**Kick-off: four-wheeled planetary rover prototype**

We run geology field weeks for university and instrument teams, and we build and repair our own equipment. Crews need a small radio-driven rover that reads soil ahead of itself and shows them the view. We will build five a year.

**Size and load**
- It must fit a transport case of 350 x 320 x 250 mm inside.
- It weighs at most 3 kg, plus 0.3 kg of payload in the body.

**Driving**
- 0.4 m/s on firm level ground at nominal battery voltage.
- It climbs a 20 degree slope laden and turns on the spot.
- All four wheels stay on the ground when one stands on a 35 mm stone.
- At least 45 mm of clearance between the wheels.
- Any wheel may take a 100 N vertical knock, and the soil sensor's mounting 50 N.

**Power**
- Two hours at an average of 15 W.
- At least 3 W from full sun.
- Crews charge it without opening it, from their 19 V adapters with 5.5 x 2.1 mm plugs.
- One switch cuts all drives.

**Instruments we already own**
- A spectral sensor board, 18.5 x 17.8 mm, with two M2 holes 12.4 mm apart. It must read soil ahead of the front wheels.
- A camera with an M12 lens and four M2.5 threads on 30 x 14 mm. It looks forward.

**Surroundings**

Dry weather, blown sand, 0 to 40 °C.

**Money and making**

Aim for €900 of materials and bought parts per rover. Our workshop does small-batch prototype work. Five a year will not pay for moulds or dies, and nobody here welds thin sheet. One technician assembles each rover and must be able to repair it with hand tools.

# The design

**What the ground asks of it**

At the limits the rover weighs 3.3 kg, or 32 N. On a 20 degree slope, with rolling resistance taken as 0.15 of the load, it needs 32 × (0.34 + 0.14) = 15.4 N. On 65 mm wheel radius that is 0.25 N m for each of four wheels. The hard structural case is 100 N on one wheel, because the wheel stands well outboard of whatever carries it.

**Keeping four wheels down**

A rigid frame lifts a wheel as soon as another stands on a stone. A front beam axle would follow the ground, but its beam would run either under the front motors, where it costs clearance, or over them, where 17 mm is left below the body for the beam, its swing and the leads. Two free rockers joined by a differential also work, but they need links across the body.

I choose one rocker per side, carrying both wheels on a central pivot, with a small oil shock between its front end and the body. The wheelbase is 166 mm, so a 35 mm stone needs asin(35/166) = 12.2 degrees between the rockers. Each swings from 3.1 degrees front down to 12 degrees front up, which gives 15.1 degrees, or 43 mm.

Each shock has two 0.385 N/mm springs in series, 0.19 N/mm together. The body is nose-heavy by an estimated 0.12 N m. Shared between two shocks at 73 mm leverage, that is 0.8 N each. A fully extended shock pushes with 0.15 N, so both settle off their stops and can move either way. The price is that the body nods when it brakes.

**Turning without steering joints**

To turn on the spot, steered wheels need four more actuators and pivots. Driving the sides at different speeds needs none, provided the track is wide. Gearmotors set in line with the wheels give a 224 mm track against the 166 mm wheelbase. With side friction of 0.6, the scrub moment is 0.6 × 32 × 0.083 = 1.6 N m, which asks 1.6 / 0.224 / 2 × 0.065 = 0.23 N m of each wheel, or 0.31 N m with rolling resistance.

A 12 V, 37 mm gearmotor with a 131:1 gearbox gives 0.5 N m at 0.8 A. The board limits each motor to 1.64 A, or 1.2 N m. On 11.1 V it turns at 70 rpm: π × 0.13 × 70 / 60 = 0.48 m/s unloaded.

**Hanging a wheel on a gearbox**

Separate wheel bearings would relieve the motor, but they add a housing and a shaft at every corner. The cost aim decides for the gearbox's own bush. The shaft then sees 100 N × 34 mm / 19 mm³ = 180 MPa where its flat begins. The bush is the part I trust least.

An aluminium hub clamps the D shaft, and a square adapter on it carries four M3 studs. A wheel comes off with four nuts and leaves the hub alone. A felt washer between gearbox and hub keeps sand out.

The wheels are 130 mm across and 55 mm wide, built in PA12 powder. That needs no mould and no supports under the recessed web, the ribs or the 20 grousers.

**A pivot that does not lean on plastic**

The worst single knock is on a rear wheel, with the shock pulling at its extension stop: 100 N × 58 mm + 115 N × 9.5 mm = 6.9 N m of bending at the chassis wall's inner face. Screwed into a printed wall, the pivot would work loose as the plastic creeps. Instead, an M5 screw clamps a stainless sleeve and the metal chassis wall to a 12.7 mm aluminium bar that runs through the body. Only metal is squeezed.

Two sealed 8 x 16 x 5 mm bearings stand 14 mm apart between centres, so each takes up to about 380 N. The sleeve's journal sees 5800 N mm / 38.8 mm³ = 149 MPa, before the screw's preload.

The rocker is laser-cut from 3.42 mm 6061. The wheel's load acts 40 mm outside the plate, and the leg is 25 mm wide at its narrowest: 4040 / (25 × 3.42² / 6) = 83 MPa, against a yield of about 275 MPa. The outline is symmetrical, so one shape serves both sides.

**A metal tray and a printed box**

The chassis is one U of 1.52 mm 5052 sheet with two bends. Its walls rise at the front into shock towers, so nothing is welded. A bent cross member ties the towers together and carries the front of the deck. A channel on the roof carries the rear.

The body is 175 x 108 x 80 mm in two PETG halves. They print as open boxes, the lower on its floor and the upper on its roof. Holes in their walls have 45 degree roofs where they would otherwise need support.

**Looking at untouched soil**

Under the floor, the sensor would see only ground that the front wheels had already reached. A boom carries it forward and tilts it 38 degrees ahead of straight down. From about 75 mm up, it reads a spot some 125 mm ahead of the front axle.

The boom is 4.76 mm 5052 plate. It is weakest beside the eye that guides the front motors' leads, where 6.5 mm of width is left: 50 N × 51 mm / 24.5 mm³ = 104 MPa, plus a little twist, against about 190 MPa yield. The sensor now leads the wheels by 8 mm and meets a wall first.

The camera sits behind a small metal plate in the upper body's front wall.

**Energy and leads**

A bought three-cell pack holds 11.1 V × 3.4 Ah = 37.7 Wh. Stopping the charge at 4.1 V a cell gives up roughly a tenth, which leaves 34 Wh, or 2.3 hours at 15 W. Eight solar strips of 18 V and 25 mA give 3.6 W and set the deck at 200 x 128 mm.

Fuse, switch and charging socket sit in the rear wall. Charging joins between fuse and switch, so a rover that is switched off still charges.

The main board carries the radio controller, four motor bridges and the charger. Only its outline, holes and plugs are in the model yet. On the board each job has its own plug type, so a lead's board end cannot go into another job's socket. The front motors' leads rise midway between the motors through the boom's eye, the rear ones through the floor. Slit grommets close round finished leads, so plugs never have to be fitted in the field. The rear leads fill only some 55% of their grommet's 5 mm bore, and the two holes in the front wall have no grommets. Putty that never sets, pressed in between and round the leads, closes all three against sand. The same putty, pressed round the pivot bar from inside the body, closes the play in its two holes.

**Building it and getting back in**

The lower shell, with pivot bar, switch, fuse holder and charging socket fitted and the bar's holes puttied, drops into the chassis. Then come the sensor head, the two rockers built on the bench, the board and battery, the cross member and the shocks. The lead holes are puttied before the lid goes on. The lid cannot drop straight down past the cross member. It is set 43 mm to the rear and slid forward. Wheels and deck go on last.

Reaching the battery means removing four deck screws, the deck, and four lid screws. I accept that because the pack charges in place.

**Check against the brief**

- Case: met, at 304 x 279 x 216 mm over the sensor, the wheels and the cover film's turned-up corner.
- Mass: estimated at 2.4 kg, to be weighed.
- Payload: the drives carry 0.3 kg, but holding it is missed. The body has no fixing for it yet. Before release it needs a holder, and room for one clear of the plugs and leads.
- Speed: met by calculation at 11.1 V. Rolling resistance costs 0.1 A × 2.2 ohm = 0.2 V, which leaves 0.47 m/s. Near 9 V it drops just below 0.4 m/s.
- Slope and turning: torque met, with 0.25 and 0.31 N m needed against 0.5. Grip in loose sand is to be tested.
- 35 mm stone: met, with 43 mm available.
- Clearance: met, 50 mm under the rockers' motor rings.
- 100 N at a wheel: the rocker holds by calculation, at 139 MPa with the load on the tread's outer edge. There the sleeve misses: it bends to 220 MPa, and each 1000 N of screw preload adds 38 MPa, against a yield of about 240 MPa. It needs a stronger steel. The shaft reaches about 320 MPa there; its maker must name the yield, and the knock is to be tested. So are a knock on both wheels of a side together, the shocks at their stops, the gearbox bush and the wheel's rim between spokes.
- 50 N at the sensor: the boom holds with the load at the bracket's front screw. The bracket itself and the thin floor behind the boom are to be tested.
- Two hours at 15 W: met at room temperature by calculation, 2.3 hours. A cold pack gives less, and cold and age may take only 4 Wh, so 0 °C is to be tested and a larger pack fitted if this one falls short.
- Solar: not shown. The strips are rated 3.6 W in full sun, so cover film, heat, diodes and charger may take 17% in all. If a sum of these losses gives more, stronger strips are needed. What reaches the pack after the diodes and charger is to be tested.
- Charging and switch: the wiring meets both, but the board's charger is still to be drawn. There is no brake; with the switch off, only the gears hold the rover. Whether they do on a 20 degree slope is to be tested.
- Soil sensor and camera: met. The sensor's posts stand 12.4 mm apart and it reads 60 mm ahead of the wheels; the camera's screws sit on 30 x 14 mm.
- Surroundings: met for dry weather, missed for blown sand. Putty closes the lead holes and those of the pivot bar, but the seam has no gasket and the front plate leaves a gap round the camera's lens, so fine sand can enter. Before release the body must be sealed at both: the seam's seal has to bear the lid sliding over it, and the lens's has to leave room to focus. Sand also reaches the encoders through 6.5 mm holes in their caps, and the bare boards on the boom; these need seals and a cover. The model still lacks all this sealing, the putty, the payload holder and the room for it. The charger waits while the pack is outside 0 to 40 °C, so on hot days it may not charge; the heat in the closed body has yet to be worked out.
- Repair with hand tools: met for wheels, motors, rockers, shocks, battery and main board, which come off by screws, nuts and plugs once any cable tie is cut and any putty picked out.
- €900: not costed, so a priced parts list is still due. Stock gearmotors and shocks, the gearbox bush as wheel bearing, flat-cut metal and one rocker shape serve it.

design.py (build123d, millimetres) builds the pieces and their assembly, and ends with product, the parts list, where each made piece names the folder of its shop programs. Its other words: bodies: what moves as one, the first standing still; joins: how the copies of a body hold; joints: a tree, each at 0 in the pose drawn; stops: copies that meet at the end of a range; loops: pins that close a linkage; couples: gears, screws, belts and cables; rolls: how it runs on the floor; springs: their two ends; cables: drawn only; order: each copy with the way it comes from, and how far; show: about six seconds of the product at work; along: threaded on before the wire is fixed; yearly: how many are made in a year; spec: the ratings, loads, sizes and flows of such a product; drives: what moves each axis; tools: tool points with their payload. Part 1 of 3:

FILE: design.py
"""Four-wheeled field rover: two sprung side rockers, a printed body, a solar deck and a spectral sensor."""
from math import atan2, cos, degrees, radians, sin, tan

from build123d import *


UP = (Align.CENTER, Align.CENTER, Align.MIN)
DOWN = (Align.CENTER, Align.CENTER, Align.MAX)
LEFT, RIGHT = -1, 1
SIDES = (LEFT, RIGHT)

# Stock and standard holes
SHEET_T, BEND_R = 1.52, 1.6
PLATE_T = 3.42
FILM_T = 0.25
BOARD_T = 1.6
M2_CLEAR, M25_CLEAR, M3_CLEAR, M5_CLEAR = 2.4, 2.9, 3.4, 5.5
CLINCH_D = 4.2  # hole for an M3 self-clinching nut
INSERT_D, INSERT_L, INSERT_DEPTH = 4, 6, 7.5  # M3 heat-set insert
WASHER_T = 0.5
BOSS_D, LAYER = 9, 0.2
EDGE = 0.4

# Stance
WHEEL_D = 130
AXLE_Z = WHEEL_D / 2
WHEELBASE = 166
PIVOT_X, PIVOT_Z = WHEELBASE / 2, 119
ROCKER_SWING, ROCKER_DROP = 12, 3.1  # front end up and down

# Wheel; z runs outward from its inner edge
WHEEL_W, CROWN, RIM_T = 55, 2.3, 2.2
GROUSERS, GROUSER_H, GROUSER_ANGLE = 20, 2, 3.6
SPOKES, WEB_Z, WEB_T, WEB_DISC_D = 4, 15, 3, 50
SPOKE_ROOT_W, SPOKE_RIM_W, SPOKE_FLARE_R = 24, 40, 29
WINDOW_D, WINDOW_R = 110, 3
RIB_T, RIB_AT_HUB, RIB_AT_RIM = 3.2, (11, 23.5), (5.5, 35.5)
WHEEL_BOSS_D, WHEEL_BOSS_Z, WHEEL_BOSS_TOP = 42, 10.5, 25
RECESS_DEPTH, RECESS_PLAY = 1.5, 0.2
STUD_PITCH, STUD_L, WHEEL_CENTRE_D = 16, 35, 3

# Hub and adapter
HUB_D, HUB_L = 24, 10
HUB_SCREW_PITCH, HUB_SCREW_L = 16, 10
SET_SCREW_L = 8
ADAPTER_W, ADAPTER_T, ADAPTER_R = 25, 9, 1
CBORE_D, CBORE_DEPTH = 6, 5
FELT_D, FELT_T, FELT_SQUEEZE = 12, 2, 0.4

# 37D gearmotor; z = 0 is its face, the origin lies on the shaft
GEARBOX_D, GEARBOX_L, SHAFT_OFFSET = 37, 26.5, 7
MOTOR_PCD, MOTOR_SCREW_ANGLES = 31, (0, 60, 120, 180)  # 37D face: six M3, the shaft offset midway between the two that are left free
MOTOR_THREAD_L = 3.5  # screws may go 3 deep, the gears lie behind
BUSH_D, BUSH_L = 12, 6
SHAFT_D, SHAFT_PLAY, SHAFT_L, SHAFT_FLAT, SHAFT_ROOT = 6, 0.03, 22, 2.5, 8
CAN_D, CAN_L, END_D, END_T = 34.5, 30.5, 32.5, 3
MOTOR_L = GEARBOX_L + CAN_L
END_BOSS_D, END_BOSS_L = 10, 2
CRIMP = (3, 1.2)
TERMINAL_R, TERMINAL_D, TERMINAL_L, TERMINAL_ANGLE = 10.5, 2, 4, 55
BULLET_D, BULLET_L, BULLET_GAP = 2.8, 6.5, 0.5  # it passes the wall's small hole beside the other wire
GEAR_RATIO, ROTOR_D, PINION_D, PINION_L = 131, 2, 6, 3
MAGNET_D, MAGNET_T, ENCODER_L, HALL = 15, 1.8, 4.2, (1.5, 4, 2.6)
CAP_WALL, CAP_PLAY, CAP_ROOM, CAP_EDGE, CAP_HOLE_D = 1.1, 0.18, 4.8, 2, 6.5

# Body; x = 0 is its front face
BODY_L, BODY_W, SHELL_H, BODY_R, BODY_Z = 175, 108, 40, 3, 109
SEAM_Z = BODY_Z + SHELL_H
ROOF_Z = SEAM_Z + SHELL_H
WALL = 2.4
FLOOR_CHAMFER, ROOF_CHAMFER = 1.4, 0.8
LIP_T, LIP_H, LIP_PLAY, LID_SLIDE = 1, 2, 0.3, 43  # the lid slides level to the rear until it is clear of the cross member
CORNER_INSET, CORNER_BLOCK, CORNER_CBORE_D, CORNER_SCREW_L = 6.5, 11, 6.4, 40
CORNERS = [(x, s * (BODY_W / 2 - CORNER_INSET)) for x in (CORNER_INSET, BODY_L - CORNER_INSET) for s in SIDES]
FLOOR_SCREWS = [(x, s * 40) for x in (58, 135) for s in SIDES]
BOOM_SCREWS = [(10, 0), (24, 0)]
WIRE, THIN_WIRE, POWER_WIRE, ENCODER_CABLE, SOLAR_WIRE, BOND_WIRE = 1.5, 1, 2, 2.2, 1.5, 2.4  # 22, 30 and 18 AWG; four cores of 28 AWG; 24 AWG for outdoors, the most that a JST PH contact takes; 22 AWG in a sleeve
GROMMET_WALL, GROMMET_LIP, GROMMET_RIM, GROMMET_SLIT, LOOM_D = 1.5, 1, 1.3, 0.2, 5  # a slit grommet goes round its wires once their plugs are through the bare hole
GROMMET_X, GROMMET_D = 135, 13
BUNDLE_Y, BUNDLE_Z, BUNDLE_D = -6.5, 123, 9
BUNDLE_W = 14  # behind the wires the hole is a slot that their plugs pass
PAIR_Y, PAIR_Z, PAIR_D = -24, 120, 4.5
PANEL_Z, SWITCH_Y, FUSE_Y, JACK_Y = 127, 0, -26, 26
SWITCH_D, SWITCH_KEY, FUSE_D, JACK_D, PANEL_PLAY = 20, (2, 1.6), 12, 8, 0.3
TIE_W, TIE_T, TIE_SLOT, TIE_ROOM, ANCHOR_W, ANCHOR_REACH, ANCHOR_H = 2.5, 1, 1.8, 5, 9, 4.5, 6
FRONT_TIE, REAR_TIE = (WALL, BUNDLE_Y, 138), (BODY_L - WALL, -15.5, 145)
SOLAR_HOLE, BOND_HOLE, ROOF_HOLE_D, SOLAR_PITCH = (115, -44), (164, -35.5), 10, 2.2  # the deck's plug and the bonding lug pass

# Battery and its clamp
BATTERY, BATTERY_X, BED_H, FENCE_H, FENCE_T, CRADLE_Y = (55, 70, 19), 43, 5, 7, 6, 31
BATTERY_Z = BODY_Z + WALL + BED_H
PAD, PAD_SQUEEZE = (12, 60, 5), 1.6
XT30, XT30_Y = (10.2, 20, 5.2), 18  # mated pair
CLAMP_W, CLAMP_Y = 14, 41
CLAMP_Z = BATTERY_Z + BATTERY[2] + PAD[2] - PAD_SQUEEZE

# Main board; its holes lie over the pivot bar's two pillars and two posts
MAIN_L, MAIN_W, MAIN_Z, MAIN_PITCH = 84, 96, 139, (74, 88)
MAIN_X = PIVOT_X + MAIN_PITCH[0] / 2
MAIN_HOLES = [(a * MAIN_PITCH[0] / 2, b * MAIN_PITCH[1] / 2) for a in SIDES for b in SIDES]
BOARD_HOLE_D, BOARD_R = 3.2, 2
PILLAR_L, PILLAR_Y = 18, 39.5
PLUG_H, PLUG_ROW, VH_HOLE_D = 10, 36, 1.7
PLUGS = {  # JST series, pins in a row, rows, pitch, length, width; each job has a plug of its own
    "Battery plug": ("VH", 4, 1, 3.96, 15.8, 8.5),
    "Two-way plug": ("XH", 2, 1, 2.5, 7.4, 5.75),
    "Lid plug": ("XH", 3, 1, 2.5, 9.9, 5.75),
    "Six-way plug": ("XH", 6, 1, 2.5, 17.4, 5.75),
    "Thermistor plug": ("PH", 2, 1, 2, 5.9, 4.5),
    "Four-way plug": ("PH", 4, 1, 2, 9.9, 4.5),
    "Head plug": ("PHD", 4, 2, 2, 9.9, 5),
}
SOCKETS = {  # reference: plug, x, y, angle
    "J1": ("Battery plug", PLUG_ROW, 2, 90),  # switched plus, minus, unswitched plus, charging socket
    "J2": ("Two-way plug", -PLUG_ROW, -34.5, 90),  # left front motor
    "J3": ("Two-way plug", -PLUG_ROW, -25.5, 90),  # right front motor
    "J4": ("Two-way plug", PLUG_ROW, -34.5, 90),  # left rear motor
    "J5": ("Two-way plug", PLUG_ROW, -25.5, 90),  # right rear motor
    "J6": ("Lid plug", 6, -42, 0),  # solar plus, solar minus, bonding lead
    "J7": ("Thermistor plug", -PLUG_ROW, 12, 90),  # the pack's thermistor
    "J8": ("Four-way plug", -PLUG_ROW, -14, 90),  # front encoder
    "J9": ("Four-way plug", PLUG_ROW, -14, 90),  # rear encoder
    "J10": ("Head plug", -PLUG_ROW, 0, 90),  # sensor head
    "J11": ("Six-way plug", -PLUG_ROW, 28, 90),  # camera
}

# Chassis
CHASSIS_IN = BODY_W / 2 + 0.3
CHASSIS_Y = CHASSIS_IN + SHEET_T
CHASSIS_X0, CHASSIS_X1, CHASSIS_WALL_H = 4, 158, 22
TOWER_X1, TOWER_TOP, SHEET_R = 44, 200, 2

# Pivot
AXLE_D, AXLE_PLAY, AXLE_THREAD_L, AXLE_DRILLED = 12.7, 0.4, 13, 16
BEARING_BORE, BEARING_D, BEARING_W, BEARING_RING_D = 8, 16, 5, 10.6  # bearing 688-2RS
SEAT_BORE, JOURNAL_D = BEARING_D - 0.015, BEARING_BORE - 0.01  # 16 N7 for the turning ring, 8 g6 for the standing one
SLEEVE_COLLAR_D, SLEEVE_COLLAR_L, SLEEVE_SHOULDER_D, SLEEVE_SHOULDER_L = 14, 2.5, 10, 1
SLEEVE_SPIGOT_L, SPIGOT_PLAY, END_FLOAT = 1.2, 0.4, 0.1
BARREL_D, BARREL_L, BARREL_BORE, FLANGE_D, FLANGE_T, FLANGE_PCD = 20, 19, 14, 37, 5, 30.5
PIVOT_SCREW_L = 35
BARREL_Y = CHASSIS_Y + SLEEVE_COLLAR_L + SLEEVE_SHOULDER_L

# Shock bar: U channel 5/8 x 1/2 inch
BAR_W, BAR_H, BAR_WALL, BAR_L, BAR_R = 15.875, 12.7, 1.6, 50, 3
BAR_FIRST, BAR_PITCH, BAR_DROP = 7, 16, 6
SPACER_D, SPACER_BORE, SPACER_L = 5.5, 3.2, 3.5
EYE_BUSH_D, EYE_BUSH_L, EYE_BUSH_PLAY, EYE_FLANGE_D, EYE_FLANGE_T = 5, 5.1, 0.1, 6.35, 0.5  # pushed in through each leg, up to the shock's ball
NUT_PLATE = (25, 8.6, 4.76)

# Shock; z = 0 is its upper eye
SHOCK_L, SHOCK_LEAN, STROKE = 76, 9, 15
REBOUND, SPRING_SAG = 4, 2.4  # as drawn, the shock and each spring are pressed in so far
EYE_D, EYE_W, BALL_D, BALL_W, BALL_NECK_D, BALL_BORE = 8.6, 3.5, 5.6, 5.6, 4.2, 3.05
NECK_D, NECK_Z, KNURL_D, KNURL_Z, COLLAR_D, COLLAR_Z, SPRING_Z = 10.5, -6.8, 15, -10, 13.6, -14, -16
CYLINDER_D, CYLINDER_Z, GLAND_D, GLAND_Z = 9.2, -41.5, 10.8, -45.5
CYLINDER_BORE, PISTON_T, ROD_END_Z = 7, 3, -68
ROD_D, SLIDE_PLAY = 3, 0.1
DIVIDER_D, DIVIDER_Z, DIVIDER_T, SPIGOT_D, SPIGOT_L = 14.8, -36, 4, 12.6, 1.5
SEAT_D, SEAT_T, SHANK_D, SEAT_CONE_L = 14.8, 2, 6, 3.5
SEAT_Z = GLAND_Z - STROKE
WIRE_D, COIL_D, COILS = 0.8, 13.8, 4
SHOCK_Y = CHASSIS_Y + BAR_W / 2

# Rocker; its origin is the pivot
ROCKER_Y = SHOCK_Y + BALL_W / 2 + SPACER_L
BEAM_H, BEAM_TOP_X, SLOPE, KNEE_X, LEG_X, RING_D = 30, 63.5, 37, 89, 70, 43
ROOT_R, ANKLE_R = 12, 6
EYE_X, SPARE_X, SPARE_PITCH = 74, 37, 6
AXLE_DROP = PIVOT_Z - AXLE_Z
HUB_Y = ROCKER_Y + BUSH_L + FELT_T - FELT_SQUEEZE
WHEEL_Y = HUB_Y + HUB_L + ADAPTER_T - RECESS_DEPTH - WHEEL_BOSS_Z
LOW_EYE_X = PIVOT_X - EYE_X
TOP_EYE_X = LOW_EYE_X - SHOCK_L * sin(radians(SHOCK_LEAN))
TOP_EYE_Z = PIVOT_Z + SHOCK_L * cos(radians(SHOCK_LEAN))
TOWER_SCREWS = [TOP_EYE_X + BAR_PITCH, TOP_EYE_X + 2 * BAR_PITCH]

# Deck and what carries it
RAIL_H, RAIL_L, RAIL_WALL = 15.875, 15.875, 1.6  # U channel 5/8 x 5/8 inch
DECK_L, DECK_W, DECK_X, DECK_Z = 200, 128, 78, ROOF_Z + RAIL_H
DECK_SCREW_X, DECK_SCREW_Y = (28, 149.5), 38
STRIP, STRIP_X = (20, 122, 1.2), (-10, 12, 45, 67, 89, 111, 133, 165)
DECK_PLUG, DECK_PLUG_AT = (9, 8, 5.5), (56, -44)  # JST PH side entry
FILM_HOLE_D, TAB_L, TAB_R, TAB_ANGLE, TAB_TIP = 7, 13.5, 6, 60, 1
BUMPER_D, BUMPER_H, BUMPER_INSET = 6, 1.5, 5
CROSS_X0, CROSS_X1, CROSS_GAP, CROSS_TAB_TOP = 6, 38, 1.8, 199.5
CROSS_FLANGE_W, CROSS_FLANGE_X = 92, 23
RAIL_X, RAIL_W, RAIL_LUG_Y = 139.5, 96, -36
RAIL_SCREW_Y, RAIL_ACCESS_D = 24, 6.5
LUG_D, LUG_T, LUG_REACH, LUG_BARREL_D, LUG_BARREL_L = 6.5, 0.8, 8, 3.2, 6

# Front plate and camera
FRONT_W, FRONT_H, FRONT_R, CAMERA_Z, LENS_HOLE_D = 56, 30, 5, 172, 12
CAMERA_PITCH, FRONT_SPARE = (30, 14), (24, 7)
CAMERA_BOARD, CAMERA_POST_D, CAMERA_POST_L = (38, 22), 4.5, 12
LENS_D, LENS_RING_D, LENS_RING_L, LENS_ROOM_D, LENS_SETBACK = 12, 14, 3.5, 15, 1.5  # M12 x 0.5 lens, with room to focus behind the plate

# Sensor head; its origin is the top of the boom's bend, x runs to the rear
BOOM_W, BOOM_T, BOOM_BEND_R, BOOM_BEND_X, BOOM_X1, BOOM_TIP, BOOM_DROOP = 12, 4.76, 6, -35, 30, 29, 7
BOOM_Z = BODY_Z - SHEET_T
GUIDE_X, GUIDE_D, GUIDE_MOUTH, LOBE_Y, LOBE_L, LOBE_FOOT = -6.5, 8, 4.8, 10.5, 10, 22  # an eye in the boom leads the front motors' wires down midway between them
HEAD_SCREWS = (-8, -23)
BRACKET_W, BRACKET_X1, BRACKET_NOSE, BRACKET_LEG, BRACKET_BEND = 27, -2, -33.5, 33, 135
PIN_PITCH, PINS, ROW_PITCH, ROW_X, ROW_PLAY = 2.54, 7, 15.24, -15, 0.3
ROW_L, ROW_TOP = 14, 9.5
MODULE, MODULE_Z = (21, 17.8), 13
POST_AF, POST_L, POST_STUD, POST_ALONG, POST_PITCH = 4, 12, 4, 10, 12.4
SENSOR, SENSOR_ALONG = (18.5, 17.8), 16.25
SENSOR_PINS = (SENSOR[0] / 2 - 1.5, -2.5)
LEAD_HOLE, LEAD_HOLE_D, LEAD_BORE = (23.5, -5), 4.8, 3.2
PATCH_FROM, PATCH_TO = 2, 27
IMU, IMU_X = (15, 12, 9.5), -26


# Wheels and drives

def make_wheel():
    tread = WHEEL_D / 2 - GROUSER_H
    bore = tread - RIM_T
    with BuildPart() as wheel:
        with BuildSketch(Plane.XZ):  # crowned rim
            with BuildLine():
                outer = ThreePointArc((tread - CROWN, 0), (tread, WHEEL_W / 2), (tread - CROWN, WHEEL_W))
                inner = ThreePointArc((bore - CROWN, 0), (bore, WHEEL_W / 2), (bore - CROWN, WHEEL_W))
                Line(outer @ 0, inner @ 0)
                Line(outer @ 1, inner @ 1)
            make_face()
        revolve(axis=Axis.Z)
        root = tread - RIM_T / 2
        with BuildSketch(mode=Mode.PRIVATE) as windows:  # between spokes that widen toward the rim
            Circle(WINDOW_D / 2)
            Circle(WEB_DISC_D / 2, mode=Mode.SUBTRACT)
            with PolarLocations(0, SPOKES):
                Polygon((0, -SPOKE_ROOT_W / 2), (SPOKE_FLARE_R, -SPOKE_ROOT_W / 2), (tread, -SPOKE_RIM_W / 2),
                        (tread, SPOKE_RIM_W / 2), (SPOKE_FLARE_R, SPOKE_ROOT_W / 2), (0, SPOKE_ROOT_W / 2), align=None, mode=Mode.SUBTRACT)
            fillet(windows.vertices(), WINDOW_R)
        with BuildSketch(Plane.XY.offset(WEB_Z)):
            Circle(root)
            add(windows.sketch, mode=Mode.SUBTRACT)
        extrude(amount=WEB_T)
        hub, rim = WHEEL_BOSS_D / 2 - 1, root - CROWN / 2
        with BuildSketch(Plane.XZ):  # a rib on both faces of each spoke
            Polygon((hub, RIB_AT_HUB[0]), (rim, RIB_AT_RIM[0]), (root, WHEEL_W / 2), (root, RIB_AT_RIM[1]), (hub, RIB_AT_HUB[1]), align=None)
        rib = extrude(amount=RIB_T / 2, both=True, mode=Mode.PRIVATE)
        with PolarLocations(0, SPOKES):
            add(rib)
        with Locations((0, 0, WHEEL_BOSS_Z)):
            Cylinder(WHEEL_BOSS_D / 2, WHEEL_BOSS_TOP - WHEEL_BOSS_Z, align=UP)
        chamfer(wheel.edges().filter_by(GeomType.CIRCLE).filter_by_position(Axis.Z, WHEEL_BOSS_TOP, WHEEL_BOSS_TOP), 2 * EDGE)
        with BuildSketch(Plane.XY.offset(WHEEL_BOSS_Z)):  # centres the wheel on its adapter
            Rectangle(ADAPTER_W + 2 * RECESS_PLAY, ADAPTER_W + 2 * RECESS_PLAY)
        extrude(amount=RECESS_DEPTH, mode=Mode.SUBTRACT)
        with Locations((0, 0, WHEEL_BOSS_TOP)):
            Hole(WHEEL_CENTRE_D / 2)
            with GridLocations(STUD_PITCH, STUD_PITCH, 2, 2):
                Hole(M3_CLEAR / 2)
        with BuildSketch(Plane.XZ.rotated((0, 0, -GROUSER_ANGLE / 2))):
            with BuildLine():
                outer = ThreePointArc((WHEEL_D / 2 - CROWN, 0), (WHEEL_D / 2, WHEEL_W / 2), (WHEEL_D / 2 - CROWN, WHEEL_W))
                inner = ThreePointArc((root - CROWN, 0), (root, WHEEL_W / 2), (root - CROWN, WHEEL_W))
                Line(outer @ 0, inner @ 0)
                Line(outer @ 1, inner @ 1)
            make_face()
        grouser = revolve(axis=Axis.Z, revolution_arc=GROUSER_ANGLE, mode=Mode.PRIVATE)
        with PolarLocations(0, GROUSERS):
            add(grouser)
    return wheel.part


def make_wheel_adapter():
    with BuildPart() as adapter:
        with BuildSketch():
            RectangleRounded(ADAPTER_W, ADAPTER_W, ADAPTER_R)
        extrude(amount=ADAPTER_T)
        Hole(SHAFT_D / 2)  # the motor's shaft is its pilot
        chamfer(adapter.edges().filter_by(Plane.XY), EDGE)
        with GridLocations(STUD_PITCH, STUD_PITCH, 2, 2):
            Hole(3 / 2)  # M3
        with Locations((0, 0, ADAPTER_T)):
            with GridLocations(HUB_SCREW_PITCH, 0, 2, 1):
                CounterBoreHole(M3_CLEAR / 2, CBORE_D / 2, CBORE_DEPTH)
    return adapter.part


def make_wheel_hub():
    with BuildPart() as hub:
        Cylinder(HUB_D / 2, HUB_L, align=UP)
        Hole(SHAFT_D / 2)  # 6 H7, for the gearmotor's D shaft
        chamfer(hub.edges().filter_by(GeomType.CIRCLE), EDGE)
        with GridLocations(HUB_SCREW_PITCH, 0, 2, 1):
            Hole(3 / 2)  # M3
        with BuildSketch(Plane.XZ):
            with Locations((0, HUB_L / 2)):
                Circle(4 / 2)  # M4 set screw
        extrude(amount=-HUB_D / 2, mode=Mode.SUBTRACT)
    return hub.part


def felt_outline():
    with BuildSketch() as outline:
        Circle(FELT_D / 2)
        Circle(SHAFT_D / 2, mode=Mode.SUBTRACT)
    return outline.sketch


def make_felt_washer():
    with BuildPart() as washer:
        extrude(felt_outline(), FELT_T)
    return washer.part


def make_gearbox():
    with BuildPart() as gearbox:
        with Locations((0, SHAFT_OFFSET)):
            Cylinder(GEARBOX_D / 2, GEARBOX_L, align=DOWN)
        Cylinder(BUSH_D / 2, BUSH_L, align=UP)
        chamfer(gearbox.edges().filter_by(GeomType.CIRCLE).sort_by(SortBy.RADIUS)[-2:], EDGE)
        with Locations((0, SHAFT_OFFSET)):
            with PolarLocations(MOTOR_PCD / 2, 6, MOTOR_SCREW_ANGLES[0]):
                Cylinder(3 / 2, MOTOR_THREAD_L, align=DOWN, mode=Mode.SUBTRACT)  # M3
        with Locations((0, 0, BUSH_L)):
            Hole((SHAFT_D + SHAFT_PLAY) / 2, BUSH_L + SHAFT_ROOT)
        with Locations((0, SHAFT_OFFSET, PINION_L + EDGE - SHAFT_ROOT)):
            Cylinder(PINION_D / 2 + EDGE, GEARBOX_L, align=DOWN, mode=Mode.SUBTRACT)  # room for the pinion
    return gearbox.part


def make_motor_can():
    with BuildPart() as can:
        Cylinder(CAN_D / 2, CAN_L, align=UP)
        fillet(can.edges().group_by(Axis.Z)[-1], 1)
        Cylinder(END_D / 2, END_T, align=UP, mode=Mode.SUBTRACT)
        Hole((ROTOR_D + SLIDE_PLAY) / 2)
        with PolarLocations(CAN_D / 2, 2, 90):
            Box(CAN_D - END_D + 1, *CRIMP, align=UP, mode=Mode.SUBTRACT)  # notches where the rim is staked
    return can.part


def make_motor_end():
    with BuildPart() as end:
        Cylinder(END_D / 2, END_T, align=UP)
        Cylinder(END_BOSS_D / 2, END_BOSS_L, align=DOWN)
        with PolarLocations(TERMINAL_R, 2):
            Cylinder(TERMINAL_D / 2, TERMINAL_L, align=DOWN)  # each tag with a 2 mm bullet pin soldered on
        fillet(end.edges().filter_by(GeomType.CIRCLE).filter_by_position(Axis.Z, -END_BOSS_L, -END_BOSS_L), 1)
    return end.part


def make_encoder_end():
    with BuildPart() as end:  # the rotor's shaft runs out through it
        add(make_motor_end())
        Hole((ROTOR_D + SLIDE_PLAY / 2) / 2)
    return end.part


def make_motor_rotor():
    with BuildPart() as rotor:  # its shaft and pinion, without armature and gears
        with Locations((0, 0, MOTOR_L - SHAFT_ROOT)):
            Cylinder(ROTOR_D / 2, MOTOR_L - SHAFT_ROOT + ENCODER_L, align=DOWN)
            Cylinder(PINION_D / 2, PINION_L, align=UP)
    return rotor.part


def make_terminal_plug():
    with BuildPart() as plug:
        Cylinder(BULLET_D / 2, BULLET_L, align=DOWN)
        chamfer(plug.edges().group_by(Axis.Z)[0], EDGE)
        Cylinder(TERMINAL_D / 2, TERMINAL_L - BULLET_GAP, align=DOWN, mode=Mode.SUBTRACT)
    return plug.part


def make_motor_shaft():
    with BuildPart() as shaft:
        with Locations((0, 0, -SHAFT_ROOT)):
            Cylinder((SHAFT_D - SHAFT_PLAY) / 2, SHAFT_ROOT + SHAFT_L, align=UP)
        chamfer(shaft.edges().group_by(Axis.Z)[-1], EDGE)
        with Locations((0, SHAFT_FLAT, BUSH_L + FELT_T)):
            Box(SHAFT_D, SHAFT_D, SHAFT_L, align=(Align.CENTER, Align.MIN, Align.MIN), mode=Mode.SUBTRACT)
    return shaft.part


def make_encoder():
    with BuildPart() as encoder:  # a board with two Hall switches beside the magnet's rim
        Cylinder(END_D / 2, BOARD_T, align=DOWN)
        Hole(END_BOSS_D / 2 + 0.2)
        with PolarLocations(TERMINAL_R, 2):
            Hole(TERMINAL_D / 2 + 0.05)
        with Locations((0, 0, -BOARD_T)):
            with PolarLocations(MAGNET_D / 2 + HALL[0], 2, 45, 180):
                Box(*HALL, align=DOWN)
    return encoder.part


def make_encoder_magnet():
    return make_ring(MAGNET_D, ROTOR_D, MAGNET_T)


def make_encoder_cap():
    bore = CAN_D / 2 + CAP_PLAY
    with BuildPart() as cap:
        with Locations((0, 0, CAN_L)):
            Cylinder(bore + CAP_WALL, CAN_L + CAP_ROOM + CAP_WALL, align=DOWN)
        chamfer(cap.edges().group_by(Axis.Z)[0], CAP_EDGE)
        with BuildSketch(Plane.XZ):
            Polygon((0, -CAP_ROOM), (bore - CAP_EDGE + EDGE, -CAP_ROOM), (bore, CAP_EDGE - EDGE - CAP_ROOM), (bore, CAN_L), (0, CAN_L), align=None)
        revolve(axis=Axis.Z, mode=Mode.SUBTRACT)
        with PolarLocations(TERMINAL_R, 2):
            Hole(CAP_HOLE_D / 2)
    return cap.part


# Suspension

def rocker_outline():
    ring = Vector(PIVOT_X, SHAFT_OFFSET - AXLE_DROP)
    knee = Vector(KNEE_X, BEAM_H / 2 - (KNEE_X - BEAM_TOP_X) * tan(radians(SLOPE)))
    reach = knee - ring
    turn = degrees(atan2(reach.Y, reach.X) - atan2((reach.length ** 2 - (RING_D / 2) ** 2) ** 0.5, RING_D / 2))
    touch = ring + Vector(RING_D / 2, 0).rotate(Axis.Z, turn)  # where the leg's outer edge meets the ring
    with BuildSketch() as outline:
        Polygon((0, -BEAM_H / 2), (LEG_X, -BEAM_H / 2), (LEG_X, ring.Y), ring, touch, knee, (BEAM_TOP_X, BEAM_H / 2), (0, BEAM_H / 2), align=None)
        with Locations(ring):
            Circle(RING_D / 2)
        fillet(outline.vertices().sort_by_distance(knee)[0], RING_D / 2)
        fillet(outline.vertices().sort_by_distance((LEG_X, ring.Y + RING_D / 2))[0], ANKLE_R)
        fillet(outline.vertices().sort_by_distance((LEG_X, -BEAM_H / 2))[0], ROOT_R)
        with Locations(ring):
            with Locations(*[Vector(MOTOR_PCD / 2, 0).rotate(Axis.Z, a) for a in MOTOR_SCREW_ANGLES]):
                Circle(M3_CLEAR / 2, mode=Mode.SUBTRACT)
        with Locations((PIVOT_X, -AXLE_DROP)):
            Circle((BUSH_D + SPIGOT_PLAY) / 2, mode=Mode.SUBTRACT)
        with Locations((EYE_X, 0), (SPARE_X, SPARE_PITCH / 2), (SPARE_X, -SPARE_PITCH / 2)):
            Circle(M3_CLEAR / 2, mode=Mode.SUBTRACT)
        mirror(about=Plane.YZ)
        Circle(FLANGE_D / 2)
        Circle((BARREL_D + SPIGOT_PLAY) / 2, mode=Mode.SUBTRACT)
        with PolarLocations(FLANGE_PCD / 2, 4, 45):
            Circle(M3_CLEAR / 2, mode=Mode.SUBTRACT)
    return outline.sketch


def make_rocker():
    with BuildPart() as rocker:
        extrude(rocker_outline(), PLATE_T, dir=(0, 0, 1))
    return rocker.part


def make_pivot_hub():
    with BuildPart() as hub:
        Cylinder(BARREL_D / 2, BARREL_L, align=UP)
        with Locations((0, 0, ROCKER_Y - BARREL_Y)):
            Cylinder(FLANGE_D / 2, FLANGE_T, align=DOWN)
        Hole(BARREL_BORE / 2)
        with Locations((0, 0, 0), (0, 0, BARREL_L - BEARING_W)):
            Cylinder(SEAT_BORE / 2, BEARING_W, align=UP, mode=Mode.SUBTRACT)
        rims = hub.edges().filter_by(GeomType.CIRCLE)
        chamfer(rims.group_by(Axis.Z)[0] + rims.group_by(Axis.Z)[-1] + rims.group_by(SortBy.RADIUS)[-1], EDGE)
        with PolarLocations(FLANGE_PCD / 2, 4, 45):
            Hole(3 / 2)  # M3
    return hub.part


def make_pivot_sleeve():
    shoulder = SLEEVE_COLLAR_L + SLEEVE_SHOULDER_L
    with BuildPart() as sleeve:
        Cylinder(BEARING_BORE / 2, SLEEVE_SPIGOT_L, align=DOWN)
        Cylinder(SLEEVE_COLLAR_D / 2, SLEEVE_COLLAR_L, align=UP)
        Cylinder(SLEEVE_SHOULDER_D / 2, shoulder, align=UP)
        Cylinder(JOURNAL_D / 2, shoulder + BARREL_L + END_FLOAT, align=UP)
        ends = sleeve.edges().filter_by(GeomType.CIRCLE).group_by(Axis.Z)
        chamfer(ends[0] + ends[-1], EDGE)
        Hole(M5_CLEAR / 2)
    return sleeve.part


def make_pivot_bar():
    with BuildPart() as bar:
        Cylinder(AXLE_D / 2, 2 * CHASSIS_IN)
        chamfer(bar.edges().filter_by(GeomType.CIRCLE), EDGE)
        with BuildSketch(Plane.XZ):  # M5, and the tap drill beyond it
            end, drilled = CHASSIS_IN, CHASSIS_IN - AXLE_DRILLED
            Polygon((0, end), (0, drilled - 2.1 / tan(radians(59))), (2.1, drilled), (2.1, end - AXLE_THREAD_L), (2.5, end - AXLE_THREAD_L), (2.5, end), align=None)
            mirror(about=Plane.XZ)
        revolve(axis=Axis.Z, mode=Mode.SUBTRACT)
    return bar.part


def make_shock_bar():
    with BuildPart() as bar:  # it lies on its back
        with BuildSketch(Plane.XZ) as side:
            Rectangle(BAR_L, BAR_H, align=(Align.MIN, Align.MIN))
            fillet(side.vertices().group_by(Axis.Y)[-1], BAR_R)
            with Locations((BAR_FIRST, BAR_DROP)):
                Circle((EYE_BUSH_D + EYE_BUSH_PLAY) / 2, mode=Mode.SUBTRACT)
            with Locations(*[(BAR_FIRST + k * BAR_PITCH, BAR_DROP) for k in (1, 2)]):
                Circle(M3_CLEAR / 2, mode=Mode.SUBTRACT)
        extrude(amount=BAR_W / 2, both=True)
        with Locations((0, 0, BAR_WALL)):
            Box(BAR_L, BAR_W - 2 * BAR_WALL, BAR_H, align=(Align.MIN, Align.CENTER, Align.MIN), mode=Mode.SUBTRACT)
    return bar.part


def nut_plate_outline():
    with BuildSketch() as outline:
        RectangleRounded(*NUT_PLATE[:2], 1)
    return outline.sketch


def make_nut_plate():
    with BuildPart() as plate:
        extrude(nut_plate_outline(), NUT_PLATE[2])
        with GridLocations(BAR_PITCH, 0, 2, 1):
            Hole(3 / 2)  # M3
    return plate.part


def make_eye_bush():
    with BuildPart() as bush:
        Cylinder(EYE_BUSH_D / 2, EYE_BUSH_L, align=UP)
        chamfer(bush.edges().group_by(Axis.Z)[-1], EDGE)
        Cylinder(EYE_FLANGE_D / 2, EYE_FLANGE_T, align=DOWN)
        Hole(SPACER_BORE / 2)
    return bush.part


def make_eye_spacer():
    return make_ring(SPACER_D, SPACER_BORE, SPACER_L)


def make_shock_cap():
    with BuildPart() as cap:
        with BuildSketch(Plane.XZ):
            Polygon((0, NECK_Z), (0, COLLAR_Z + 2), (CYLINDER_D / 2, COLLAR_Z + 2), (CYLINDER_D / 2, SPRING_Z), (KNURL_D / 2 - EDGE, SPRING_Z),
                    (KNURL_D / 2 - EDGE, SPRING_Z + 1), (COLLAR_D / 2, SPRING_Z + 1), (COLLAR_D / 2, COLLAR_Z), (KNURL_D / 2, COLLAR_Z),
                    (KNURL_D / 2, KNURL_Z), (NECK_D / 2, KNURL_Z), (NECK_D / 2, NECK_Z - EDGE), (NECK_D / 2 - EDGE, NECK_Z), align=None)
        revolve(axis=Axis.Z)
        with BuildSketch(Plane.XY.offset(COLLAR_Z)):  # knurl
            with PolarLocations(KNURL_D / 2, 30):
                RegularPolygon(EDGE, 4)
        extrude(amount=KNURL_Z - COLLAR_Z, mode=Mode.SUBTRACT)
        with BuildSketch(Plane.XZ):  # its cross cuts
            with Locations((KNURL_D / 2, (KNURL_Z + COLLAR_Z) / 2)):
                with GridLocations(0, (KNURL_Z - COLLAR_Z) / 3, 1, 2):
                    RegularPolygon(0.75 * EDGE, 4)
        revolve(axis=Axis.Z, mode=Mode.SUBTRACT)
        with BuildSketch(Plane.XZ):
            Circle(EYE_D / 2)
            Rectangle(EYE_D, -NECK_Z, align=(Align.CENTER, Align.MAX))
        extrude(amount=EYE_W / 2, both=True)
        Sphere((BALL_D + SLIDE_PLAY / 2) / 2, rotation=(90, 0, 0), mode=Mode.SUBTRACT)
    return cap.part


def make_shock_cylinder():
    with BuildPart() as cylinder:
        with Locations((0, 0, CYLINDER_Z)):
            Cylinder(CYLINDER_D / 2, COLLAR_Z + 2 - CYLINDER_Z, align=UP)
            Hole(CYLINDER_BORE / 2)
    return cylinder.part


def make_shock_gland():
    with BuildPart() as gland:
        with Locations((0, 0, GLAND_Z)):
            Cylinder(GLAND_D / 2, CYLINDER_Z - GLAND_Z, align=UP)
            chamfer(gland.edges().group_by(Axis.Z)[0], EDGE)
            Hole((ROD_D + SLIDE_PLAY / 2) / 2)
        with BuildSketch(Plane.XY.offset(GLAND_Z)):  # straight knurl
            with PolarLocations(GLAND_D / 2, 24):
                RegularPolygon(0.75 * EDGE, 4)
        extrude(amount=CYLINDER_Z - GLAND_Z, mode=Mode.SUBTRACT)
    return gland.part


def make_shock_rod():
    with BuildPart() as rod:
        with Locations((0, 0, CYLINDER_Z + REBOUND)):
            Cylinder(ROD_D / 2, CYLINDER_Z + REBOUND - ROD_END_Z, align=DOWN)
            Cylinder((CYLINDER_BORE - SLIDE_PLAY) / 2, PISTON_T, align=UP)
            with PolarLocations(2.4, 2):
                Cylinder(0.5, PISTON_T, align=UP, mode=Mode.SUBTRACT)  # damping holes
    return rod.part


def make_shock_foot():
    ledge = SEAT_Z - SPIGOT_L
    with BuildPart() as foot:
        with BuildSketch(Plane.XZ):
            Polygon((ROD_D / 2, SEAT_Z), (ROD_D / 2, ROD_END_Z), (0, ROD_END_Z), (0, EYE_D / 2 - SHOCK_L + EDGE), (SHANK_D / 2, EYE_D / 2 - SHOCK_L + EDGE),
                    (SHANK_D / 2, ledge - SEAT_T - SEAT_CONE_L), (SPIGOT_D / 2 - 1, ledge - SEAT_T), (SEAT_D / 2, ledge - SEAT_T),
                    (SEAT_D / 2, ledge), (SPIGOT_D / 2, ledge), (SPIGOT_D / 2, SEAT_Z), align=None)
        revolve(axis=Axis.Z)
        with BuildSketch(Plane.XZ):
            with Locations((0, -SHOCK_L)):
                Circle(EYE_D / 2)
                Rectangle(ROD_D + 1, EYE_D / 2 + 1, align=(Align.CENTER, Align.MIN))
        extrude(amount=EYE_W / 2, both=True)
        with Locations((0, 0, -SHOCK_L)):
            Sphere((BALL_D + SLIDE_PLAY / 2) / 2, rotation=(90, 0, 0), mode=Mode.SUBTRACT)
    return foot.part


def make_shock_divider():
    with BuildPart() as divider:
        with Locations((0, 0, DIVIDER_Z - DIVIDER_T / 2)):
            Cylinder(DIVIDER_D / 2, DIVIDER_T)
            Cylinder(SPIGOT_D / 2, DIVIDER_T + 2 * SPIGOT_L)
            Hole((CYLINDER_D + SLIDE_PLAY) / 2)
        with Locations((0, 0, DIVIDER_Z - DIVIDER_T - SPIGOT_L)):
            Cylinder(GLAND_D / 2 + SLIDE_PLAY, REBOUND / 2 + EDGE, align=UP, mode=Mode.SUBTRACT)  # it sinks over the gland
    return divider.part


def make_shock_ball():
    with BuildPart() as ball:
        Sphere(BALL_D / 2)
        Cylinder(BALL_NECK_D / 2, BALL_W)
        Hole(BALL_BORE / 2)
    return ball.part


def make_coil(length):
    """A shock spring at its fitted length, with ground ends."""
    with BuildPart() as coil:
        with BuildLine() as path:
            Helix((length - WIRE_D / 2) / COILS, length - WIRE_D / 2, COIL_D / 2, center=(0, 0, WIRE_D / 4))
        with BuildSketch(Plane(path.line @ 0, z_dir=path.line % 0)):
            Circle(WIRE_D / 2)
        sweep(is_frenet=True)
        Box(2 * COIL_D, 2 * COIL_D, length, align=UP, mode=Mode.INTERSECT)
    return coil.part


def make_upper_spring():
    return make_coil(SPRING_Z - DIVIDER_Z)


def make_lower_spring():
    return make_coil(DIVIDER_Z - DIVIDER_T - SEAT_Z + SPIGOT_L)


# Body

def chassis_floor_holes():
    with BuildSketch() as holes:
        with Locations(*FLOOR_SCREWS, *BOOM_SCREWS):
            Circle(M3_CLEAR / 2)
        with Locations((GROMMET_X, 0)):
            Circle(GROMMET_D / 2)
    return holes.sketch


def chassis_side():
    """One wall with its shock tower; the height counts from the floor's upper face."""
    top = TOWER_TOP - BODY_Z
    with BuildSketch() as side:
        Polygon((CHASSIS_X0, -SHEET_T), (CHASSIS_X1, -SHEET_T), (CHASSIS_X1, CHASSIS_WALL_H), (TOWER_X1, CHASSIS_WALL_H), (TOWER_X1, top), (CHASSIS_X0, top), align=None)
        fillet(side.vertices().filter_by_position(Axis.Y, CHASSIS_WALL_H, top), SHEET_R)
        with Locations((PIVOT_X, PIVOT_Z - BODY_Z)):
            Circle((BEARING_BORE + SPIGOT_PLAY) / 2, mode=Mode.SUBTRACT)
        with Locations(*[(x, TOP_EYE_Z - BODY_Z) for x in TOWER_SCREWS]):
            Circle(M3_CLEAR / 2, mode=Mode.SUBTRACT)
    return side.sketch


def u_section(width, leg):
    """Bent sheet: the back's outside lies on y = 0, the legs rise to y = leg."""
    with BuildSketch() as section:
        Rectangle(width, leg, align=(Align.CENTER, Align.MIN))
        with Locations((0, SHEET_T)):
            Rectangle(width - 2 * SHEET_T, leg, align=(Align.CENTER, Align.MIN), mode=Mode.SUBTRACT)
        fillet(section.vertices().group_by(Axis.Y)[1], BEND_R)
        fillet(section.vertices().group_by(Axis.Y)[0], BEND_R + SHEET_T)
    return section.sketch


def make_chassis():
    with BuildPart() as chassis:
        extrude(Plane.YZ * Pos(0, -SHEET_T) * u_section(2 * CHASSIS_Y, TOWER_TOP), BODY_L, dir=(1, 0, 0))
        extrude(Plane.XZ * chassis_side(), BODY_W, both=True, mode=Mode.INTERSECT)
        extrude(chassis_floor_holes(), SHEET_T, dir=(0, 0, -1), mode=Mode.SUBTRACT)
    return chassis.part


def body_plan(inset):
    with BuildSketch() as plan:
        with Locations((BODY_L / 2, 0)):
            RectangleRounded(BODY_L - 2 * inset, BODY_W - 2 * inset, max(BODY_R - inset, EDGE))
    return plan.sketch


def body_room():
    with BuildSketch() as room:
        add(body_plan(WALL))
        with Locations((BODY_L / 2, 0)):
            with GridLocations(BODY_L, BODY_W, 2, 2):
                RectangleRounded(2 * CORNER_BLOCK, 2 * CORNER_BLOCK, BOSS_D / 2, mode=Mode.SUBTRACT)
    return room.sketch


def teardrop(d, width=0):
    """A lying hole or slot that prints without support: a 45 degree roof, cut off just over the circle."""
    side, top, more = d / 2 * sin(radians(45)), d / 2 + LAYER, max(width - d, 0) / 2
    with BuildSketch() as hole:
        if more:
            SlotOverall(width, d)
        else:
            Circle(d / 2)
        Polygon((-side - more, side), (side + more, side), (2 * side - top + more, top), (top - 2 * side - more, top), align=None)
    return hole.sketch


def seam_lip(play, front=False, rear=False, sides_from=None):
    """Stretches of the lip along the seam, wider by play: between the corner blocks of an end wall, and along both sides from that x on."""
    span = BODY_W - 2 * (CORNER_BLOCK + 2 * LIP_PLAY - play)
    with BuildSketch() as lip:
        for x in [0] * front + [BODY_L] * rear:
            with Locations((x, 0)):
                Rectangle(2 * BODY_R, span)
        if sides_from:
            with Locations((sides_from, 0)):
                Rectangle(BODY_L - BODY_R + play - sides_from, BODY_W, align=(Align.MIN, Align.CENTER))
        add(body_plan(WALL - LIP_T - play) - body_plan(WALL + play), mode=Mode.INTERSECT)
    return lip.sketch


TIES = [Pos(FRONT_TIE), Pos(REAR_TIE) * Rot(Z=180)]  # on a wall, x points inward


def make_lower_shell():
    with BuildPart() as anchor:  # an eye for a cable tie
        with BuildSketch(Plane.XZ):
            top = ANCHOR_H / 2
            Polygon((0, -top - ANCHOR_REACH), (ANCHOR_REACH, -top), (ANCHOR_REACH, top), (0, top), align=None)
            Rectangle(TIE_SLOT, TIE_W + 2 * LIP_PLAY, align=(Align.MIN, Align.CENTER), mode=Mode.SUBTRACT)
        extrude(amount=ANCHOR_W / 2, both=True)
    board_holes = [(MAIN_X + x, y) for x, y in MAIN_HOLES]
    clamp_holes = [(BATTERY_X, s * CLAMP_Y) for s in SIDES]
    with BuildPart() as shell:
        extrude(body_plan(0), SHELL_H)
        chamfer(shell.edges().group_by(Axis.Z)[0], FLOOR_CHAMFER)
        chamfer(shell.edges().group_by(Axis.Z)[-1], EDGE)
        extrude(Pos(Z=WALL) * body_room(), SHELL_H, mode=Mode.SUBTRACT)
        extrude(Pos(Z=SHELL_H) * seam_lip(0, rear=True, sides_from=LID_SLIDE + BODY_R + 1), LIP_H, dir=(0, 0, 1))
        extrude(Pos(Z=SHELL_H) * seam_lip(LIP_PLAY, front=True), LIP_H + LIP_PLAY, dir=(0, 0, -1), mode=Mode.SUBTRACT)
        with BuildSketch(Plane.XY.offset(WALL)):  # pillars and posts under the main board
            with Locations(*[(PIVOT_X, s * (PILLAR_Y + BODY_W / 2 - 1) / 2) for s in SIDES]):
                Rectangle(PILLAR_L, BODY_W / 2 - 1 - PILLAR_Y)
            with Locations(*board_holes[2:]):
                Circle(BOSS_D / 2)
        extrude(amount=MAIN_Z - BODY_Z - WALL)
        with BuildSketch(Plane.XY.offset(WALL)):  # posts for the battery clamp
            with Locations(*clamp_holes):
                Circle(BOSS_D / 2)
        extrude(amount=CLAMP_Z - BODY_Z - WALL)
        with BuildSketch(Plane.XY.offset(WALL)):  # three ribs with raised ends, one across the other two, cradle the battery
            with Locations((BATTERY_X, 0)):
                with GridLocations(0, 2 * CRADLE_Y, 1, 2):
                    Rectangle(BATTERY[0] + 2 * FENCE_T, 2 * WALL)
                Rectangle(WALL, 2 * CLAMP_Y)
        extrude(amount=BED_H + FENCE_H)
        with Locations((BATTERY_X, 0, WALL + BED_H)):
            Box(BATTERY[0] + 2 * EDGE, BATTERY[1] + 2 * EDGE, FENCE_H, align=UP, mode=Mode.SUBTRACT)
        with Locations(*[Pos(Z=-BODY_Z) * place for place in TIES]):
            add(anchor.part)
        with Locations(*[(x, y, SHELL_H) for x, y in CORNERS], *[(x, y, MAIN_Z - BODY_Z) for x, y in board_holes], *[(x, y, CLAMP_Z - BODY_Z) for x, y in clamp_holes]):
            Cylinder(INSERT_D / 2, INSERT_DEPTH, align=DOWN, mode=Mode.SUBTRACT)
        extrude(chassis_floor_holes(), WALL, dir=(0, 0, 1), mode=Mode.SUBTRACT)
        with BuildSketch(Plane.XZ):
            with Locations((PIVOT_X, PIVOT_Z - BODY_Z)):
                add(teardrop(AXLE_D + AXLE_PLAY))
        extrude(amount=BODY_W / 2, both=True, mode=Mode.SUBTRACT)
        with BuildSketch(Plane.YZ):  # wire holes in the front wall
            with Locations((BUNDLE_Y, BUNDLE_Z - BODY_Z)):
                add(teardrop(BUNDLE_D, BUNDLE_W))
            with Locations((PAIR_Y, PAIR_Z - BODY_Z)):
                Circle(PAIR_D / 2)
        extrude(amount=WALL, mode=Mode.SUBTRACT)
        with BuildSketch(Plane.YZ.offset(BODY_L)):  # switch, fuse and charging socket
            with Locations((SWITCH_Y, PANEL_Z - BODY_Z)):
                add(teardrop(SWITCH_D + PANEL_PLAY))
            with Locations((SWITCH_Y, PANEL_Z - BODY_Z - SWITCH_D / 2)):
                Rectangle(SWITCH_KEY[0] + PANEL_PLAY, SWITCH_KEY[1] + PANEL_PLAY)
            with Locations((FUSE_Y, PANEL_Z - BODY_Z)):
                add(teardrop(FUSE_D + PANEL_PLAY))
            with Locations((JACK_Y, PANEL_Z - BODY_Z)):
                add(teardrop(JACK_D + PANEL_PLAY))
        extrude(amount=-WALL, mode=Mode.SUBTRACT)
    return shell.part

def make_upper_shell():
    rail_holes = [(DECK_SCREW_X[1], s * RAIL_SCREW_Y, SHELL_H) for s in SIDES]
    with BuildPart() as shell:
        extrude(body_plan(0), SHELL_H)
        chamfer(shell.edges().group_by(Axis.Z)[0], EDGE)
        chamfer(shell.edges().group_by(Axis.Z)[-1], ROOF_CHAMFER)
        extrude(body_room(), SHELL_H - WALL, mode=Mode.SUBTRACT)
        extrude(seam_lip(LIP_PLAY, rear=True, sides_from=BODY_R), LIP_H + LIP_PLAY, dir=(0, 0, 1), mode=Mode.SUBTRACT)
        extrude(seam_lip(0, front=True), LIP_H, dir=(0, 0, -1))
        with Locations(*rail_holes):
            Cylinder(BOSS_D / 2, INSERT_DEPTH + 2, align=DOWN)
            Cylinder(INSERT_D / 2, INSERT_DEPTH + 2, align=DOWN, mode=Mode.SUBTRACT)
        with Locations(*[(x, y, SHELL_H) for x, y in CORNERS]):
            CounterBoreHole(M3_CLEAR / 2, CORNER_CBORE_D / 2, CBORE_DEPTH)
        with BuildSketch(mode=Mode.PRIVATE) as slot:  # the screw's seat prints as two crossed bridges
            Circle(CORNER_CBORE_D / 2)
            Rectangle(2 * CORNER_CBORE_D, M3_CLEAR, mode=Mode.INTERSECT)
        step = extrude(slot.sketch, -LAYER, mode=Mode.PRIVATE)
        with Locations(*[(x, y, SHELL_H - CBORE_DEPTH) for x, y in CORNERS]):
            add(step, mode=Mode.SUBTRACT)
            Box(M3_CLEAR, M3_CLEAR, 2 * LAYER, align=DOWN, mode=Mode.SUBTRACT)
        with Locations((*SOLAR_HOLE, SHELL_H), (*BOND_HOLE, SHELL_H)):
            Hole(ROOF_HOLE_D / 2, WALL)
        with BuildSketch(Plane.YZ):
            with Locations((0, CAMERA_Z - SEAM_Z)):
                add(teardrop(LENS_ROOM_D), rotation=180)
                with GridLocations(*CAMERA_PITCH, 2, 2):
                    Circle(M25_CLEAR / 2)
        extrude(amount=WALL, mode=Mode.SUBTRACT)
    return shell.part


def front_plate_outline():
    with BuildSketch() as outline:
        RectangleRounded(FRONT_W, FRONT_H, FRONT_R)
        Circle(LENS_HOLE_D / 2, mode=Mode.SUBTRACT)
        with GridLocations(*CAMERA_PITCH, 2, 2):
            Circle(M25_CLEAR / 2, mode=Mode.SUBTRACT)
        with Locations((-FRONT_SPARE[0], FRONT_SPARE[1]), (FRONT_SPARE[0], -FRONT_SPARE[1])):
            Circle(M3_CLEAR / 2, mode=Mode.SUBTRACT)
    return outline.sketch


def make_front_plate():
    with BuildPart() as plate:
        extrude(front_plate_outline(), SHEET_T)
    return plate.part


def clamp_outline():
    with BuildSketch() as outline:
        SlotCenterToCenter(2 * CLAMP_Y, CLAMP_W, rotation=90)
        with GridLocations(0, 2 * CLAMP_Y, 1, 2):
            Circle(M3_CLEAR / 2, mode=Mode.SUBTRACT)
    return outline.sketch


def make_battery_clamp():
    with BuildPart() as clamp:
        extrude(clamp_outline(), SHEET_T)
    return clamp.part


def pad_outline():
    with BuildSketch() as outline:
        RectangleRounded(PAD[0], PAD[1], SHEET_R)
    return outline.sketch


def make_battery_pad():
    with BuildPart() as pad:
        extrude(pad_outline(), PAD[2])
    return pad.part


# Deck

def make_cross_member():
    """The web's rear face is x = 0, the roof z = 0."""
    tab, top = CROSS_TAB_TOP - ROOF_Z, DECK_Z - ROOF_Z
    with BuildPart() as member:
        extrude(Pos(Z=CROSS_GAP) * Rot(Z=90) * u_section(2 * CHASSIS_IN, CROSS_X1 - CROSS_X0), tab - CROSS_GAP, dir=(0, 0, 1))
        with BuildSketch(Plane.XZ) as flange:
            reach = CROSS_FLANGE_X - CROSS_X1
            Polygon((0, tab), (0, top), (reach, top), (reach, top - SHEET_T), (-SHEET_T, top - SHEET_T), (-SHEET_T, tab), align=None)
            fillet(flange.vertices().sort_by_distance((-SHEET_T, top - SHEET_T))[0], BEND_R)
            fillet(flange.vertices().sort_by_distance((0, top))[0], BEND_R + SHEET_T)
        extrude(amount=CROSS_FLANGE_W / 2, both=True)
        with BuildSketch(Plane.XZ):
            with Locations(*[(x - CROSS_X1, TOP_EYE_Z - ROOF_Z) for x in TOWER_SCREWS]):
                Circle(M3_CLEAR / 2)
        extrude(amount=CHASSIS_IN, both=True, mode=Mode.SUBTRACT)
        with Locations(*[(DECK_SCREW_X[0] - CROSS_X1, s * DECK_SCREW_Y, top) for s in SIDES]):
            Hole(CLINCH_D / 2, SHEET_T)
    return member.part


def make_rear_rail():
    """The web's front face is x = 0, the middle of its height z = 0."""
    along = DECK_SCREW_X[1] - RAIL_X
    with BuildPart() as rail:
        with BuildSketch(Plane.XZ):
            Rectangle(RAIL_L, RAIL_H, align=(Align.MIN, Align.CENTER))
            with Locations((RAIL_WALL, 0)):
                Rectangle(RAIL_L, RAIL_H - 2 * RAIL_WALL, align=(Align.MIN, Align.CENTER), mode=Mode.SUBTRACT)
        extrude(amount=RAIL_W / 2, both=True)
        with Locations(*[Pos(along, s * DECK_SCREW_Y, -RAIL_H / 2) * Rot(X=180) for s in SIDES]):  # the clinch nuts and their punch pass the lower flange
            CounterBoreHole(CLINCH_D / 2, RAIL_ACCESS_D / 2, RAIL_WALL)
        with Locations(*[(along, s * RAIL_SCREW_Y, RAIL_H / 2) for s in SIDES]):
            CounterBoreHole(M3_CLEAR / 2, RAIL_ACCESS_D / 2, RAIL_WALL)
        with BuildSketch(Plane.YZ):
            with Locations((RAIL_LUG_Y, 0)):
                Circle(M3_CLEAR / 2)
        extrude(amount=RAIL_WALL, mode=Mode.SUBTRACT)
    return rail.part


DECK_HOLES = [(x - DECK_X, s * DECK_SCREW_Y) for x in DECK_SCREW_X for s in SIDES]


def make_deck():
    with BuildPart() as deck:
        Box(DECK_L, DECK_W, BOARD_T, align=UP)
        with Locations(*DECK_HOLES):
            Hole(BOARD_HOLE_D / 2)
    return deck.part


def make_solar_strip():
    with BuildPart() as strip:
        Box(*STRIP, align=UP)
    return strip.part


def film_outline():
    """Flat, with the corner that is turned up as a pull tab."""
    with BuildSketch() as outline:
        Rectangle(DECK_L, DECK_W)
        chamfer(outline.vertices().sort_by_distance((-DECK_L, -DECK_W))[0], TAB_TIP * 2 ** 0.5)
        with Locations(*DECK_HOLES):
            Circle(FILM_HOLE_D / 2, mode=Mode.SUBTRACT)
    return outline.sketch


def make_cover_film():
    fold = Plane(Vector(-DECK_L / 2, -DECK_W / 2) + Vector(TAB_L, 0).rotate(Axis.Z, 45), x_dir=(-1, -1, 0), z_dir=(0, 0, 1))
    turn, middle = radians(TAB_ANGLE), TAB_R + FILM_T / 2
    flap = TAB_L - TAB_TIP - middle * turn
    with BuildPart() as tab:
        with BuildSketch(Plane.XZ):
            with BuildLine():
                arc = JernArc((0, FILM_T / 2), (1, 0), middle, TAB_ANGLE)
                PolarLine(arc @ 1, flap, TAB_ANGLE)
            trace(line_width=FILM_T)
        extrude(amount=TAB_L, both=True)
        with BuildSketch():  # the two edges as they lie in plan
            edge = [(middle * sin(turn * k / 8), TAB_L - middle * turn * k / 8) for k in range(9)] + [(middle * sin(turn) + flap * cos(turn) + FILM_T, TAB_TIP - 2 * FILM_T)]
            Polygon(*[(x, -y) for x, y in edge], *edge[::-1], align=None)
        extrude(amount=TAB_L, mode=Mode.INTERSECT)
    with BuildPart() as film:
        extrude(film_outline(), FILM_T)
        split(bisect_by=Plane(fold.origin, z_dir=(1, 1, 0)))
        with Locations(fold):
            add(tab.part)
    return film.part


def make_deck_plug():
    with BuildPart() as plug:
        Box(*DECK_PLUG, align=DOWN)
        with Locations((DECK_PLUG[0] / 2, 0, -DECK_PLUG[2])):
            Box(6, 2.5, 1, align=UP, mode=Mode.SUBTRACT)  # key
    return plug.part


def make_bonding_lug():
    with BuildPart() as lug:
        with BuildSketch():
            Circle(LUG_D / 2)
            Rectangle(LUG_REACH, LUG_BARREL_D, align=(Align.MIN, Align.CENTER))
            Circle(BOARD_HOLE_D / 2, mode=Mode.SUBTRACT)
        extrude(amount=LUG_T)
        with Locations((LUG_REACH, 0)):
            Box(LUG_BARREL_D, LUG_BARREL_D, LUG_BARREL_L, align=UP)
    return lug.part


def make_bumper():
    with BuildPart() as bumper:
        Cone(BUMPER_D / 2 - 0.5, BUMPER_D / 2, BUMPER_H, align=DOWN)
    return bumper.part


# Sensor head

DROOP = Rot(Y=-BOOM_DROOP)
LEG = Pos(BRACKET_NOSE, 0, -BEND_R) * Rot(Y=180 - BRACKET_BEND) * Pos(Z=-BEND_R - SHEET_T)  # the leg's outer face; x runs down it


def boom_lobe():
    """It makes up on the right for what the wires' eye takes away."""
    with BuildSketch() as lobe:
        with Locations((GUIDE_X - BOOM_BEND_X, 0)):
            Polygon((-LOBE_FOOT / 2, BOOM_W / 2), (LOBE_FOOT / 2, BOOM_W / 2), (LOBE_L / 2, LOBE_Y), (-LOBE_L / 2, LOBE_Y), align=None)
        fillet(lobe.vertices().group_by(Axis.Y)[-1], SHEET_R)
    return lobe.sketch


def boom_eye():
    """Open to the left, so that finished leads are laid in from the side."""
    with BuildSketch() as eye:
        with Locations((GUIDE_X - BOOM_BEND_X, 0)):
            Circle(GUIDE_D / 2)
            Rectangle(GUIDE_MOUTH, BOOM_W, align=(Align.CENTER, Align.MAX))
    return eye.sketch


def make_sensor_boom():
    length = BOOM_X1 - BOOM_BEND_X
    with BuildPart() as boom:
        with BuildSketch(Plane.XZ) as section:
            knee = (BOOM_T * tan(radians(BOOM_DROOP / 2)), -BOOM_T)
            tip, heel = (Vector(-BOOM_TIP, z).rotate(Axis.Z, BOOM_DROOP) for z in (0, -BOOM_T))
            Polygon((length, 0), (0, 0), tip, heel, knee, (length, -BOOM_T), align=None)
            fillet(section.vertices().sort_by_distance((0, 0))[0], BOOM_BEND_R + BOOM_T)
            fillet(section.vertices().sort_by_distance(knee)[0], BOOM_BEND_R)
        extrude(amount=BOOM_W / 2, both=True)
        extrude(boom_lobe(), BOOM_T, dir=(0, 0, -1))
        extrude(boom_eye(), BOOM_T, dir=(0, 0, -1), mode=Mode.SUBTRACT)
        with Locations(*[(x - BOOM_BEND_X, y) for x, y in BOOM_SCREWS], *[DROOP * Pos(X=x) for x in HEAD_SCREWS]):
            Hole(3 / 2)  # M3
    return boom.part


def bracket_top_holes():
    with BuildSketch() as holes:
        with Locations(*[(x, 0) for x in HEAD_SCREWS]):
            Circle(M3_CLEAR / 2)
        with Locations((ROW_X, 0)):
            with GridLocations(0, ROW_PITCH, 1, 2):
                Rectangle(PINS * PIN_PITCH + ROW_PLAY, PIN_PITCH + ROW_PLAY)
    return holes.sketch


def make_sensor_bracket():
    with BuildPart() as bracket:
        with BuildSketch(Plane.XZ):
            with BuildLine():
                top = Line((BRACKET_X1, SHEET_T / 2), (BRACKET_NOSE, SHEET_T / 2))
                nose = JernArc(top @ 1, top % 1, BEND_R + SHEET_T / 2, BRACKET_BEND)
                Line(nose @ 1, nose @ 1 + nose % 1 * BRACKET_LEG)
            trace(line_width=SHEET_T)
        extrude(amount=BRACKET_W / 2, both=True)
        extrude(bracket_top_holes(), SHEET_T, dir=(0, 0, 1), mode=Mode.SUBTRACT)
        with BuildSketch(Plane(LEG)):
            with Locations(*[(POST_ALONG, s * POST_PITCH / 2) for s in SIDES]):
                Circle(M2_CLEAR / 2)
            with Locations(LEAD_HOLE):
                Circle(LEAD_HOLE_D / 2)
        extrude(amount=SHEET_T, mode=Mode.SUBTRACT)
    return bracket.part


def patch_outline():
    with BuildSketch() as outline:
        with Locations((PATCH_FROM, 0)):
            RectangleRounded(PATCH_TO - PATCH_FROM + SHEET_R, BRACKET_W - 1, 1, align=(Align.MIN, Align.CENTER))
        with Locations(*[(POST_ALONG, s * POST_PITCH / 2) for s in SIDES]):
            Circle(POST_AF / 2 + 0.6, mode=Mode.SUBTRACT)
        with Locations(LEAD_HOLE):
            Circle(LEAD_HOLE_D / 2, mode=Mode.SUBTRACT)
    return outline.sketch


def make_insulating_patch():
    with BuildPart() as patch:
        extrude(patch_outline(), FILM_T)
    return patch.part
